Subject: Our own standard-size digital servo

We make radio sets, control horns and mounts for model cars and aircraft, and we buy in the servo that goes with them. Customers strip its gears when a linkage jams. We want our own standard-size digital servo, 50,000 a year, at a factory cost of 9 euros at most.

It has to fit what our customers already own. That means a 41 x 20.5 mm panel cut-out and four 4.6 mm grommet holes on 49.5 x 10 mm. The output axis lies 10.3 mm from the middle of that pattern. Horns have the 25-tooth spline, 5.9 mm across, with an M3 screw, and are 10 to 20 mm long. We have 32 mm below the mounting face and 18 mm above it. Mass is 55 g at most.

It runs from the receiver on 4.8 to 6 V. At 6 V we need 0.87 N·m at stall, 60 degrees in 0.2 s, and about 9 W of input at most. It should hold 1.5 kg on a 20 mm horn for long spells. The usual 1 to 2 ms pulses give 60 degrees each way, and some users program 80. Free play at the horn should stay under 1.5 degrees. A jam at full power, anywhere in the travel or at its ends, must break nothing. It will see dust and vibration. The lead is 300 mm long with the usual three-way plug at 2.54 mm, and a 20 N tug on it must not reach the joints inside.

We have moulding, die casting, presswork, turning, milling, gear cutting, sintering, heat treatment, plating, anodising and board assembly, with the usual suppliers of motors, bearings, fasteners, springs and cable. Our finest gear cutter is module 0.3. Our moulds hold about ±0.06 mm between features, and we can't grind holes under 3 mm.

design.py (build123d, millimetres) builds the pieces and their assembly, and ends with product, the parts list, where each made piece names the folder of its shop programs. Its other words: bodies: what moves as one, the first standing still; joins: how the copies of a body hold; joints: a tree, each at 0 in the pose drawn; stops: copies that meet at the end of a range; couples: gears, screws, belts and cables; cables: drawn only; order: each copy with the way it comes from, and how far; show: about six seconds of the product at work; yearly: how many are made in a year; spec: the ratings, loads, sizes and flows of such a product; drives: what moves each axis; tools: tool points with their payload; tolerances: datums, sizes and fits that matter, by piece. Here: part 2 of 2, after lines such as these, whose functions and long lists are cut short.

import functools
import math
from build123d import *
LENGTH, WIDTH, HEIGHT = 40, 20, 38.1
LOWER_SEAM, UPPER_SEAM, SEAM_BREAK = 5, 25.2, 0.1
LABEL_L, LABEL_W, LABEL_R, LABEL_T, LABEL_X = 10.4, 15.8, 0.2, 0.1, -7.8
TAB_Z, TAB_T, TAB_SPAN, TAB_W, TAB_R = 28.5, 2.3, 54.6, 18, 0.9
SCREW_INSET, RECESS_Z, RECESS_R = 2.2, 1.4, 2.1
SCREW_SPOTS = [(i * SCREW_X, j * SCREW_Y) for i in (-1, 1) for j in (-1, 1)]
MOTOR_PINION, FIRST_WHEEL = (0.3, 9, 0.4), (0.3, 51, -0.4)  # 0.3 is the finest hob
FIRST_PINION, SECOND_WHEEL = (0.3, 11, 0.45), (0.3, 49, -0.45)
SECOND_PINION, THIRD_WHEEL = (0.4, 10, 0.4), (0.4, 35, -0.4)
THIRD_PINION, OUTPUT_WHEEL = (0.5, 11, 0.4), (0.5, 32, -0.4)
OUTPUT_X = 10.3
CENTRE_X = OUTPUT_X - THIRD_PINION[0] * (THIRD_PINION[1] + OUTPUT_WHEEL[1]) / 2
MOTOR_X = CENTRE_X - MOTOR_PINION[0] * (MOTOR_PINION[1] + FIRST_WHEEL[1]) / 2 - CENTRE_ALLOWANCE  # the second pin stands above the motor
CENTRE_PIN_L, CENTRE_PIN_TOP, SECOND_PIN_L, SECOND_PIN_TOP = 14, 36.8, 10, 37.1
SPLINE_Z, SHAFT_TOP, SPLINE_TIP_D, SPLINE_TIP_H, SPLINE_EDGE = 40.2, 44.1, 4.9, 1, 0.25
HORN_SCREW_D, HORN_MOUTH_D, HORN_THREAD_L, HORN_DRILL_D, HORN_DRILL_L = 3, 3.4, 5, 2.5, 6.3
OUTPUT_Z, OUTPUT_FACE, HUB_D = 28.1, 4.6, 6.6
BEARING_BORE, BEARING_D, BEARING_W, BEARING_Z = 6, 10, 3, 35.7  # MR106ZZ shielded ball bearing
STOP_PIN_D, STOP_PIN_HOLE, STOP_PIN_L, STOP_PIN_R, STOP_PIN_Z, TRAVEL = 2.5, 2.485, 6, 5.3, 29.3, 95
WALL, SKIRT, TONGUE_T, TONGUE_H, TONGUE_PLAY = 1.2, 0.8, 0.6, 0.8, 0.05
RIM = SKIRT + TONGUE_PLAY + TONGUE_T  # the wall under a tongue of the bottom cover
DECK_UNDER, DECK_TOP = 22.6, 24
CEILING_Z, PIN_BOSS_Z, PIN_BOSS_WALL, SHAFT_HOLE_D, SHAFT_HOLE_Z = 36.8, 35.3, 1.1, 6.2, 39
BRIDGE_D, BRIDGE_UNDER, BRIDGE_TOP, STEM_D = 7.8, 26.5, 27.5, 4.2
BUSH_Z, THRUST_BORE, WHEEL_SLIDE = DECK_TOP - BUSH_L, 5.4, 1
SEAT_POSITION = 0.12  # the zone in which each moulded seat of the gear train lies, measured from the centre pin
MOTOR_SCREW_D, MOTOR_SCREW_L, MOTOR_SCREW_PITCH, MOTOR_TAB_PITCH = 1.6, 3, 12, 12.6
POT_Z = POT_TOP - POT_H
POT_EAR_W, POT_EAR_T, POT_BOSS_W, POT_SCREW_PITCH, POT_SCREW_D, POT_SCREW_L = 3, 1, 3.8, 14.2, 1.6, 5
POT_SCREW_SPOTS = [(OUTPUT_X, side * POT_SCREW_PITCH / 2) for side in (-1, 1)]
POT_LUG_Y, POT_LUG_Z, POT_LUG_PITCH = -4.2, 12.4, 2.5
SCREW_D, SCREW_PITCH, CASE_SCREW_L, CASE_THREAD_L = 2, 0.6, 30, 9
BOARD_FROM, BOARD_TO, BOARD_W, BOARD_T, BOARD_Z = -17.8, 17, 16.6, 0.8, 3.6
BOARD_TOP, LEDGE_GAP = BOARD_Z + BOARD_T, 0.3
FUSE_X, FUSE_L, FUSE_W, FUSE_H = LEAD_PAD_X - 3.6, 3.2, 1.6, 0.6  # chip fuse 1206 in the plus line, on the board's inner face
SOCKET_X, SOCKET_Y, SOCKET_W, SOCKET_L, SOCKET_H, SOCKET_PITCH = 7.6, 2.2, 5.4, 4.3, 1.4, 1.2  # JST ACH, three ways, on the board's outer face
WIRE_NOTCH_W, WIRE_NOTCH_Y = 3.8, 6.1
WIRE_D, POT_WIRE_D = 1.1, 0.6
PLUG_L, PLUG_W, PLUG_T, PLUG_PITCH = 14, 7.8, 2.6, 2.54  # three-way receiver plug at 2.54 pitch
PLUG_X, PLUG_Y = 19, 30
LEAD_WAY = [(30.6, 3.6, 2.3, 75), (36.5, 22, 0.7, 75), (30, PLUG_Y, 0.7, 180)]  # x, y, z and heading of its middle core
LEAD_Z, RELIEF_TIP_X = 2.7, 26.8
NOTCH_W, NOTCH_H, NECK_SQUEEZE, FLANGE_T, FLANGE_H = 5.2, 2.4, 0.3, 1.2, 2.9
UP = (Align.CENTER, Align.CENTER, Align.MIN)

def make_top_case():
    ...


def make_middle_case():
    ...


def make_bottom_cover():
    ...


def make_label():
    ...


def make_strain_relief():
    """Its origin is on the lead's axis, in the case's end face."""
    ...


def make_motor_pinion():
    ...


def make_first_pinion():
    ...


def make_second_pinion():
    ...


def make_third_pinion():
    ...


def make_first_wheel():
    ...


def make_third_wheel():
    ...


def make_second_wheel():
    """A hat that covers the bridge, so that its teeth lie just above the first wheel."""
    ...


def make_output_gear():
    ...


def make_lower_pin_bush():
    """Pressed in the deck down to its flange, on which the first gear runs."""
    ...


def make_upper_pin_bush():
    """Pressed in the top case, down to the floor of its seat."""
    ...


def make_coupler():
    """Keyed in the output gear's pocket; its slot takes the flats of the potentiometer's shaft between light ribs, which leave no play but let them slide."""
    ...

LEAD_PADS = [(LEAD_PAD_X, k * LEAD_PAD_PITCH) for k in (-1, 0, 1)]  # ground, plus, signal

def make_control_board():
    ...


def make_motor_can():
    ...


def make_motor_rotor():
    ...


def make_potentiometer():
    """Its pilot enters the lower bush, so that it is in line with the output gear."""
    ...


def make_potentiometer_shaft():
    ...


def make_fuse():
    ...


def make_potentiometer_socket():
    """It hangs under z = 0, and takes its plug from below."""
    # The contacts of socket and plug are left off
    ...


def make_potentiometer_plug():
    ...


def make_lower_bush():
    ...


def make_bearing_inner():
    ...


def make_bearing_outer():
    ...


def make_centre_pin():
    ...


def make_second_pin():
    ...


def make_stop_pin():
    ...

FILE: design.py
def pan_screw(d, length, head_d, head_h):
    with BuildPart() as screw:
        Cylinder(head_d / 2, head_h, align=UP)
        fillet(screw.edges().group_by(Axis.Z)[-1], 0.7 * head_h)
        Cylinder(d / 2, length, align=(Align.CENTER, Align.CENTER, Align.MAX))
        chamfer(screw.edges().group_by(Axis.Z)[0], 0.12 * d)
        for turn in (0, 90):  # cross recess
            with BuildSketch(Plane.XZ.rotated((0, 0, turn))):
                Polygon((-0.15 * d, 0.25 * head_h), (0.15 * d, 0.25 * head_h), (0.5 * d, head_h), (-0.5 * d, head_h), align=None)
            extrude(amount=0.11 * d, both=True, mode=Mode.SUBTRACT)
    return screw.part


def make_case_screw():
    return pan_screw(SCREW_D, CASE_SCREW_L, 3, 1.2)


def make_potentiometer_screw():
    return pan_screw(POT_SCREW_D, POT_SCREW_L, 2.8, 1.1)


def make_motor_screw():
    return pan_screw(MOTOR_SCREW_D, MOTOR_SCREW_L, 3.2, 1.3)


CONTACT_FROM, CONTACT_L, CONTACT_SIDE = 3, 10, 1.6


def make_plug():
    """The wires enter at x = 0 and its mouth faces -x; the key lies beside the signal way."""
    with BuildPart() as plug:
        Box(PLUG_L, PLUG_W, PLUG_T, align=(Align.MAX, Align.CENTER, Align.MIN))
        with Locations((-PLUG_L, -PLUG_W / 2, 0)):
            Box(9, 1.2, 0.7, align=(Align.MIN, Align.MAX, Align.MIN))
        with Locations((0, 0, PLUG_T / 2)), GridLocations(0, PLUG_PITCH, 1, 3):
            Box(CONTACT_FROM + CONTACT_L, CONTACT_SIDE, CONTACT_SIDE, align=(Align.MAX, Align.CENTER, Align.CENTER), mode=Mode.SUBTRACT)
            Box(2 * PLUG_L, 0.9, 0.9, mode=Mode.SUBTRACT)
        with Locations((-8, 0, PLUG_T)), GridLocations(0, PLUG_PITCH, 1, 3):  # latch windows
            Box(2.5, 1.2, PLUG_T, mode=Mode.SUBTRACT)
    return plug.part


def make_plug_contact():
    """A crimp socket for a 0.64 square pin."""
    # Its spring leaves, crimp wings and latch are left off
    with BuildPart() as contact:
        Box(CONTACT_L, CONTACT_SIDE, CONTACT_SIDE, align=(Align.MAX, Align.CENTER, Align.CENTER))
        with Locations((-CONTACT_L, 0, 0)):
            Box(12, 0.7, 0.7, mode=Mode.SUBTRACT)
    return contact.part


if __name__ == "__main__":
    on_output, on_centre, on_motor = Location((OUTPUT_X, 0, 0)), Location((CENTRE_X, 0, 0)), Location((MOTOR_X, 0, 0))
    on_socket = Location((SOCKET_X, SOCKET_Y, BOARD_Z))
    case_screw, motor_screw, pot_screw, contact = make_case_screw(), make_motor_screw(), make_potentiometer_screw(), make_plug_contact()
    assembly = Compound(children=[
        Location() * make_middle_case(),  # Middle case-1
        Location() * make_top_case(),  # Top case-1
        Location() * make_bottom_cover(),  # Bottom cover-1
        Location((LABEL_X, 0, HEIGHT - LABEL_T)) * make_label(),  # Label-1
        Location((LENGTH / 2, 0, LEAD_Z)) * make_strain_relief(),  # Strain relief-1
        *[Location((x, y, RECESS_Z), (180, 0, 0)) * case_screw for x, y in SCREW_SPOTS],  # Case screw
        on_motor * make_motor_can(),  # Motor can-1
        on_motor * make_motor_rotor(),  # Motor rotor-1
        on_motor * make_motor_pinion(),  # Motor pinion-1
        *[Location((MOTOR_X, side * MOTOR_SCREW_PITCH / 2, DECK_TOP)) * motor_screw for side in (-1, 1)],  # Motor screw
        on_centre * make_lower_pin_bush(),  # Lower pin bush-1
        on_centre * make_upper_pin_bush(),  # Upper pin bush-1
        Location((CENTRE_X, 0, CENTRE_PIN_TOP - CENTRE_PIN_L)) * make_centre_pin(),  # Centre pin-1
        Location((MOTOR_X, 0, SECOND_PIN_TOP - SECOND_PIN_L)) * make_second_pin(),  # Second pin-1
        on_centre * make_first_wheel(),  # First wheel-1
        on_centre * make_first_pinion(),  # First pinion-1
        on_motor * make_second_wheel(),  # Second wheel-1
        on_motor * make_second_pinion(),  # Second pinion-1
        on_centre * make_third_wheel(),  # Third wheel-1
        on_centre * make_third_pinion(),  # Third pinion-1
        on_output * make_output_gear(),  # Output gear-1
        Location((OUTPUT_X + STOP_PIN_R, 0, STOP_PIN_Z)) * make_stop_pin(),  # Stop pin-1
        on_output * make_coupler(),  # Coupler-1
        Location((OUTPUT_X, 0, BUSH_Z)) * make_lower_bush(),  # Lower bush-1
        Location((OUTPUT_X, 0, BEARING_Z)) * make_bearing_inner(),  # Bearing inner ring-1
        Location((OUTPUT_X, 0, BEARING_Z)) * make_bearing_outer(),  # Bearing outer ring-1
        on_output * make_potentiometer(),  # Potentiometer-1
        on_output * make_potentiometer_shaft(),  # Potentiometer shaft-1
        *[Location((x, y, POT_Z), (180, 0, 0)) * pot_screw for x, y in POT_SCREW_SPOTS],  # Potentiometer screw
        Location((0, 0, BOARD_Z)) * make_control_board(),  # Control board-1
        Location((FUSE_X, 0, BOARD_TOP)) * make_fuse(),  # Fuse-1
        on_socket * make_potentiometer_socket(),  # Potentiometer socket-1
        on_socket * make_potentiometer_plug(),  # Potentiometer plug-1
        Location((PLUG_X, PLUG_Y, 0)) * make_plug(),  # Plug-1
        *[Location((PLUG_X - CONTACT_FROM, PLUG_Y + k * PLUG_PITCH, PLUG_T / 2)) * contact for k in (1, 0, -1)],  # Plug contact
    ])


def lead_wire(k, colour):
    """One core of the flat lead, from its pad through the strain relief and round behind the case to its contact."""
    # The lead is 300 long and is drawn shorter
    y = k * WIRE_D

    def outside(x0, y0, z, heading):
        c, s = math.cos(math.radians(heading)), math.sin(math.radians(heading))
        return ["case", [x0 - y * s, y0 + y * c, z], [c, s, 0]]

    return {"d": WIRE_D, "finish": f"{colour} plastic", "through": [
        ["case", [*LEAD_PADS[k + 1], BOARD_Z - WIRE_D / 2], [1, 0, 0]],
        ["case", [LENGTH / 2 - RIM - FLANGE_T - 0.3, y, LEAD_Z], [1, 0, 0]],
        ["case", [RELIEF_TIP_X, y, LEAD_Z], [1, 0, 0]],
        *[outside(*spot) for spot in LEAD_WAY],
        ["case", [PLUG_X + 1, PLUG_Y - k * PLUG_PITCH, PLUG_T / 2], [-1, 0, 0]],
        ["case", [PLUG_X - CONTACT_FROM, PLUG_Y - k * PLUG_PITCH, PLUG_T / 2], [-1, 0, 0]]]}


def pot_wire(k, colour):
    """From its lug in a slack wave across the case, through the board's notch, to the plug on the board's outer face."""
    lug_x, x, plug_z = OUTPUT_X + k * POT_LUG_PITCH, SOCKET_X + k * SOCKET_PITCH, BOARD_Z - SOCKET_H + POT_WIRE_D
    return {"d": POT_WIRE_D, "finish": f"{colour} plastic", "through": [
        ["case", [lug_x, POT_LUG_Y, POT_LUG_Z], [0, 0, -1]],
        ["case", [(lug_x + x) / 2, POT_LUG_Y + 3, POT_LUG_Z - 4], [0, 1, 0]],
        ["case", [x, WIRE_NOTCH_Y - 1.5, POT_LUG_Z - 2], [0, 1, 0]],
        ["case", [x, WIRE_NOTCH_Y + 1.5, POT_LUG_Z - 5], [0, 0, -1]],
        ["case", [x, WIRE_NOTCH_Y + 1.5, BOARD_TOP + 0.8], [0, 0, -1]],
        ["case", [x, WIRE_NOTCH_Y - 0.9, plug_z], [0, -1, 0]],
        ["case", [x, SOCKET_Y + SOCKET_L / 2, plug_z], [0, -1, 0]]]}


def hinge(name, body, x, **more):
    return {"name": name, "type": "hinge", "on": "case", "moves": body, "at": [x, 0, OUTPUT_Z], "axis": [0, 0, 1], **more}


def step(*copies, way=1, travel=20):
    return {"put": list(copies), "from": [0, 0, way], "travel": travel}


def gear_seat(x, z, under, over):
    return {"at": [x, 0, z], "size": [under, over]}


def case_tolerances(centre_seat, output_seat, *others):
    """A case half is measured from the upper seam and the centre pin's seat, and clocked by the output's."""
    on_seam = [CENTRE_X, (WIDTH - WALL) / 2, UPPER_SEAM]
    return {"datums": [on_seam, centre_seat["at"], output_seat["at"]], "features": [centre_seat, *[{**seat, "position": SEAT_POSITION} for seat in (output_seat, *others)]]}


def self_tapping(d, length, thread):
    return [{"male": True, "d": d, "pitch": -SCREW_PITCH, "from": [0, 0, thread - length], "to": [0, 0, -length]}]


CASE_PLASTIC = {"material": "PA6-GF30", "finish": "#2b2b2c plastic"}
BRASS = {"material": "brass C360", "finish": "brass"}
HARD_STEEL = {"material": "case-hardening steel 16MnCr5", "finish": "steel"}
ACETAL = {"material": "acetal (POM)", "finish": "white plastic"}
MOTOR = "brushed DC motor 17 x 18, 6 V, 14200 rpm, 5.7 mN m and 1.5 A at stall, shaft with a flat"
POT = "rotary potentiometer 5 k linear, 11 mm, 220 degrees, two mounting ears"
BEARING = "shielded ball bearing MR106ZZ, 6 x 10 x 3"
PLUG = "servo plug, keyed, three ways at 2.54 with crimp contacts, 6 V DC 3 A"
STALL_NM = 0.87  # the motor's 5.7 mN m x 257, at 60 % through driver, fuse, lead and gears

product = {
    "name": "Standard digital RC servo",
    "yearly": 50000,
    "pieces": {
        "Top case": {"folder": "top_case", **CASE_PLASTIC},
        "Middle case": {"folder": "middle_case", **CASE_PLASTIC},
        "Bottom cover": {"folder": "bottom_cover", **CASE_PLASTIC},
        "Label": {"folder": "label", "material": "PET", "finish": "black plastic"},
        "Strain relief": {"folder": "strain_relief", "material": "TPU", "finish": "black rubber"},
        "Motor pinion": {"folder": "motor_pinion", **BRASS},
        "First wheel": {"folder": "first_wheel", **ACETAL},
        "First pinion": {"folder": "first_pinion", "material": "phosphor bronze", "finish": "bronze"},
        "Second wheel": {"folder": "second_wheel", **BRASS},
        "Second pinion": {"folder": "second_pinion", **HARD_STEEL},
        "Third wheel": {"folder": "third_wheel", "material": "alloy steel 42CrMo4", "finish": "steel"},
        "Third pinion": {"folder": "third_pinion", **HARD_STEEL},
        "Output gear": {"folder": "output_gear", "material": "aluminium 7075-T6", "finish": "aluminium",
                        "threads": [{"male": False, "d": HORN_SCREW_D, "pitch": 0.5, "from": [0, 0, SHAFT_TOP], "to": [0, 0, SHAFT_TOP - HORN_THREAD_L]}]},
        "Lower pin bush": {"folder": "lower_pin_bush", **BRASS},
        "Upper pin bush": {"folder": "upper_pin_bush", **BRASS},
        "Coupler": {"folder": "coupler", **ACETAL},
        "Control board": {"folder": "control_board", "material": "FR4"},
        "Motor can": {"bought": MOTOR, "material": "steel", "finish": "zinc steel", "grams": 11,
                      "threads": [{"male": False, "d": MOTOR_SCREW_D, "pitch": 0.35, "from": [0, y, DECK_UNDER], "to": [0, y, DECK_UNDER - 2.3]} for y in (-MOTOR_SCREW_PITCH / 2, MOTOR_SCREW_PITCH / 2)]},
        "Motor rotor": {"bought": MOTOR, "material": "steel", "finish": "steel", "grams": 5},
        "Potentiometer": {"bought": POT, "material": "PBT-GF30", "finish": "black plastic", "grams": 1.1},
        "Potentiometer shaft": {"bought": POT, "material": "steel", "finish": "steel", "grams": 0.7},
        "Potentiometer socket": {"bought": "wire-to-board socket JST BM03B-ACHSS, three ways at 1.2, 2 A", "material": "PA6", "finish": "white plastic", "grams": 0.04},
        "Potentiometer plug": {"bought": "keyed crimp plug JST ACHR-03V-S, three ways at 1.2, 2 A", "material": "PBT-GF30", "finish": "white plastic", "grams": 0.03},
        "Fuse": {"bought": "slow chip fuse 1206, 2 A, 32 V DC, breaks 50 A", "material": "FR4", "finish": "white plastic", "grams": 0.01},
        "Lower bush": {"bought": "oil-filled sintered bronze bush ISO 2795 5 x 8 x 5", "material": "sintered bronze", "finish": "bronze", "grams": 1.0},
        "Bearing inner ring": {"bought": BEARING, "material": "bearing steel 100Cr6", "finish": "steel", "grams": 0.25},
        "Bearing outer ring": {"bought": BEARING, "material": "bearing steel 100Cr6", "finish": "steel", "grams": 0.45},
        "Centre pin": {"bought": "hardened dowel pin ISO 8734 2 x 14", "material": "bearing steel 100Cr6", "finish": "steel", "grams": 0.34},
        "Second pin": {"bought": "hardened dowel pin ISO 8734 2 x 10", "material": "bearing steel 100Cr6", "finish": "steel", "grams": 0.24},
        "Stop pin": {"bought": "hardened dowel pin ISO 8734 2.5 x 6", "material": "bearing steel 100Cr6", "finish": "steel", "grams": 0.23},
        "Case screw": {"bought": "thread-forming screw for plastics 2 x 30, small pan head", "material": "steel", "finish": "nickel", "grams": 0.75, "threads": self_tapping(SCREW_D, CASE_SCREW_L, CASE_THREAD_L)},
        "Potentiometer screw": {"bought": "thread-forming screw for plastics 1.6 x 5, pan head", "material": "steel", "finish": "zinc steel", "grams": 0.11, "threads": self_tapping(POT_SCREW_D, POT_SCREW_L, POT_SCREW_L)},
        "Motor screw": {"bought": "ISO7045 M1.6x3"},  # ordered with a locking patch
        "Plug": {"bought": PLUG, "material": "PA6", "finish": "black plastic", "grams": 0.25},
        "Plug contact": {"bought": PLUG, "material": "phosphor bronze", "finish": "gold", "grams": 0.08},
    },
    "bodies": {
        "case": ["Middle case-1"],
        "output shaft": ["Output gear-1", "Stop pin-1", "Coupler-1", "Bearing inner ring-1", "Potentiometer shaft-1"],
        "third gear": ["Third wheel-1", "Third pinion-1"],
        "second gear": ["Second wheel-1", "Second pinion-1"],
        "first gear": ["First wheel-1", "First pinion-1"],
        "rotor": ["Motor rotor-1", "Motor pinion-1"],
    },
    "joins": [
        ["Motor pinion-1", "Motor rotor-1", "press"],
        ["First wheel-1", "First pinion-1", "press"],
        ["Second wheel-1", "Second pinion-1", "press"],
        ["Third wheel-1", "Third pinion-1", "press"],
        ["Stop pin-1", "Output gear-1", "press"],
        ["Coupler-1", "Output gear-1", "press"],
        ["Coupler-1", "Potentiometer shaft-1", "press"],
        ["Lower bush-1", "Middle case-1", "press"],
        ["Lower pin bush-1", "Middle case-1", "press"],
        ["Upper pin bush-1", "Top case-1", "press"],
        ["Centre pin-1", "Lower pin bush-1", "press"],
        ["Second pin-1", "Middle case-1", "press"],
        ["Bearing inner ring-1", "Output gear-1", "press"],
        ["Bearing outer ring-1", "Top case-1", "press"],
        ["Fuse-1", "Control board-1", "solder"],
        ["Potentiometer socket-1", "Control board-1", "solder"],
        ["Potentiometer plug-1", "Potentiometer socket-1", "press"],
        ["Control board-1", "Motor can-1", "solder"],
        ["Label-1", "Top case-1", "glue"],
    ],
    "tolerances": {
        "Middle case": case_tolerances(gear_seat(CENTRE_X, DECK_TOP - 0.7, -0.04, 0.035), gear_seat(OUTPUT_X, BUSH_Z + 2, -0.03, 0.055),
                                       gear_seat(MOTOR_X, BRIDGE_TOP + 1, -0.035, 0.03), gear_seat(MOTOR_X, DECK_TOP - 0.7, -0.05, 0.03)),
        "Top case": case_tolerances(gear_seat(CENTRE_X, PIN_BOSS_Z + 1, -0.05, 0.022), gear_seat(OUTPUT_X, BEARING_Z + 1.5, -0.03, 0.065),
                                    gear_seat(MOTOR_X, PIN_BOSS_Z + 1, -0.03, 0.035)),
    },
    "joints": [
        hinge("output", "output shaft", OUTPUT_X, range=[-TRAVEL, TRAVEL]),
        hinge("third", "third gear", CENTRE_X),
        hinge("second", "second gear", MOTOR_X),
        hinge("first", "first gear", CENTRE_X),
        hinge("motor", "rotor", MOTOR_X),
    ],
    "stops": [{"joint": "output", "at": end, "between": ["Stop pin-1", "Top case-1"]} for end in (-TRAVEL, TRAVEL)],
    "couples": [
        {"follows": "third", "drive": "output", "ratio": -OUTPUT_WHEEL[1] / THIRD_PINION[1], "between": ["Third pinion-1", "Output gear-1"]},
        {"follows": "second", "drive": "third", "ratio": -THIRD_WHEEL[1] / SECOND_PINION[1], "between": ["Second pinion-1", "Third wheel-1"]},
        {"follows": "first", "drive": "second", "ratio": -SECOND_WHEEL[1] / FIRST_PINION[1], "between": ["First pinion-1", "Second wheel-1"]},
        {"follows": "motor", "drive": "first", "ratio": -FIRST_WHEEL[1] / MOTOR_PINION[1], "between": ["Motor pinion-1", "First wheel-1"]},
    ],
    "drives": [{"joint": "output", "by": ["Motor can-1", "Motor rotor-1"], "rated": round(STALL_NM / 3, 2), "peak": STALL_NM, "speed": 333, "brake": False}],
    "tools": [{"on": "Output gear-1", "at": [OUTPUT_X, 0, SHAFT_TOP], "payload_kg": 1.5}],
    # Rails: 4.8 to 6 V, 1.5 A at stall, from the receiver by the lead's red and black cores to J1, and from its plus pad through fuse F1 (2 A, slow) to all else; 3.3 V, 10 mA, from regulator U2.
    # Motor: bridge Q1 to Q4 (5 A; drive, brake and coast, interlocked by Q5 and Q6), on the motor's own tabs at M1. U1 reads shunt R6: it chops
    # at 1.6 A, brakes before it reverses, and after 2 s of stall cuts back to the rated third. Command: white core to J1.3, through R1 to U1.
    # Potentiometer: three wires and a keyed plug to J2; its wiper goes to U1's converter. There is no holding brake, fan or stop button.
    "cables": [lead_wire(-1, "black"), lead_wire(0, "red"), lead_wire(1, "white"), pot_wire(-1, "red"), pot_wire(0, "yellow"), pot_wire(1, "green")],
    "order": [
        {"put": ["Middle case-1"]},
        step("Lower pin bush-1", "Second pin-1"),
        step("Lower bush-1", way=-1),
        {"group": "first gear", "steps": [{"put": ["First pinion-1"]}, step("First wheel-1", way=-1, travel=5)]},
        {"put": ["@first gear"], "path": [[WHEEL_SLIDE, 0, 0], [0, 0, 15]]},
        step("Centre pin-1"),  # pressed while the empty case stands on an anvil under the deck
        step("Potentiometer-1", "Potentiometer shaft-1", way=-1, travel=25),  # it comes with its lead and plug
        step("Potentiometer screw-1", "Potentiometer screw-2", way=-1),
        {"group": "motor", "steps": [{"put": ["Motor can-1", "Motor rotor-1"]}, step("Motor pinion-1", travel=5)]},
        step("@motor", way=-1, travel=25),
        step("Motor screw-1", "Motor screw-2"),
        {"group": "board", "steps": [{"put": ["Control board-1"]}, step("Fuse-1", travel=5), step("Potentiometer socket-1", way=-1, travel=5)]},
        step("@board", way=-1),  # it comes with the finished lead, and takes the motor's tabs, soldered from below
        step("Strain relief-1", way=-1, travel=8),  # it comes on the lead, as the plug does
        {"put": ["Plug-1", "Plug contact-1", "Plug contact-2", "Plug contact-3"], "from": [0, 1, 0], "travel": 10},
        step("Potentiometer plug-1", way=-1, travel=5),
        {"group": "second gear", "steps": [{"put": ["Second pinion-1"]}, step("Second wheel-1", way=-1, travel=5)]},
        step("@second gear"),
        {"group": "third gear", "steps": [{"put": ["Third pinion-1"]}, step("Third wheel-1", travel=5)]},
        # the bearing is pressed on at the bench; the third gear is laid in mesh under it, and the two are lowered together
        {"group": "output", "steps": [{"put": ["Output gear-1"]}, step("Stop pin-1"), step("Bearing inner ring-1", "Bearing outer ring-1", travel=12), step("Coupler-1", way=-1, travel=8),
                                      {"put": ["@third gear"], "from": [-1, 0, 0], "travel": 10}]},
        step("@output"),
        {"group": "top", "steps": [{"put": ["Top case-1"]}, step("Upper pin bush-1", way=-1, travel=12)]},
        step("@top", travel=25),  # teeth, pins, collar and shaft hole are greased first; the grease is no piece
        step("Bottom cover-1", way=-1, travel=10),
        step(*[f"Case screw-{n}" for n in (1, 2, 3, 4)], way=-1, travel=35),
        step("Label-1", travel=10),
    ],
    "show": [
        {"move": {"output": 60}, "seconds": 1}, {"move": {"output": -60}, "seconds": 1.5}, {"move": {"output": 90}, "seconds": 1.2},
        {"move": {"output": -90}, "seconds": 1.5}, {"move": {"output": 0}, "seconds": 0.8},
    ],
    "spec": {"size": [TAB_SPAN, None, SHAFT_TOP], "grams": 46.5, "volts": 6, "watts": 9,
             "mates": [["Output gear-1", "M3"]],
             "loads": [{"joint": "output", "newton_metres": STALL_NM}, {"on": "Output gear-1", "newtons": 87, "way": [0, 1, 0], "at": [OUTPUT_X, 0, SHAFT_TOP - 2]}]},
}
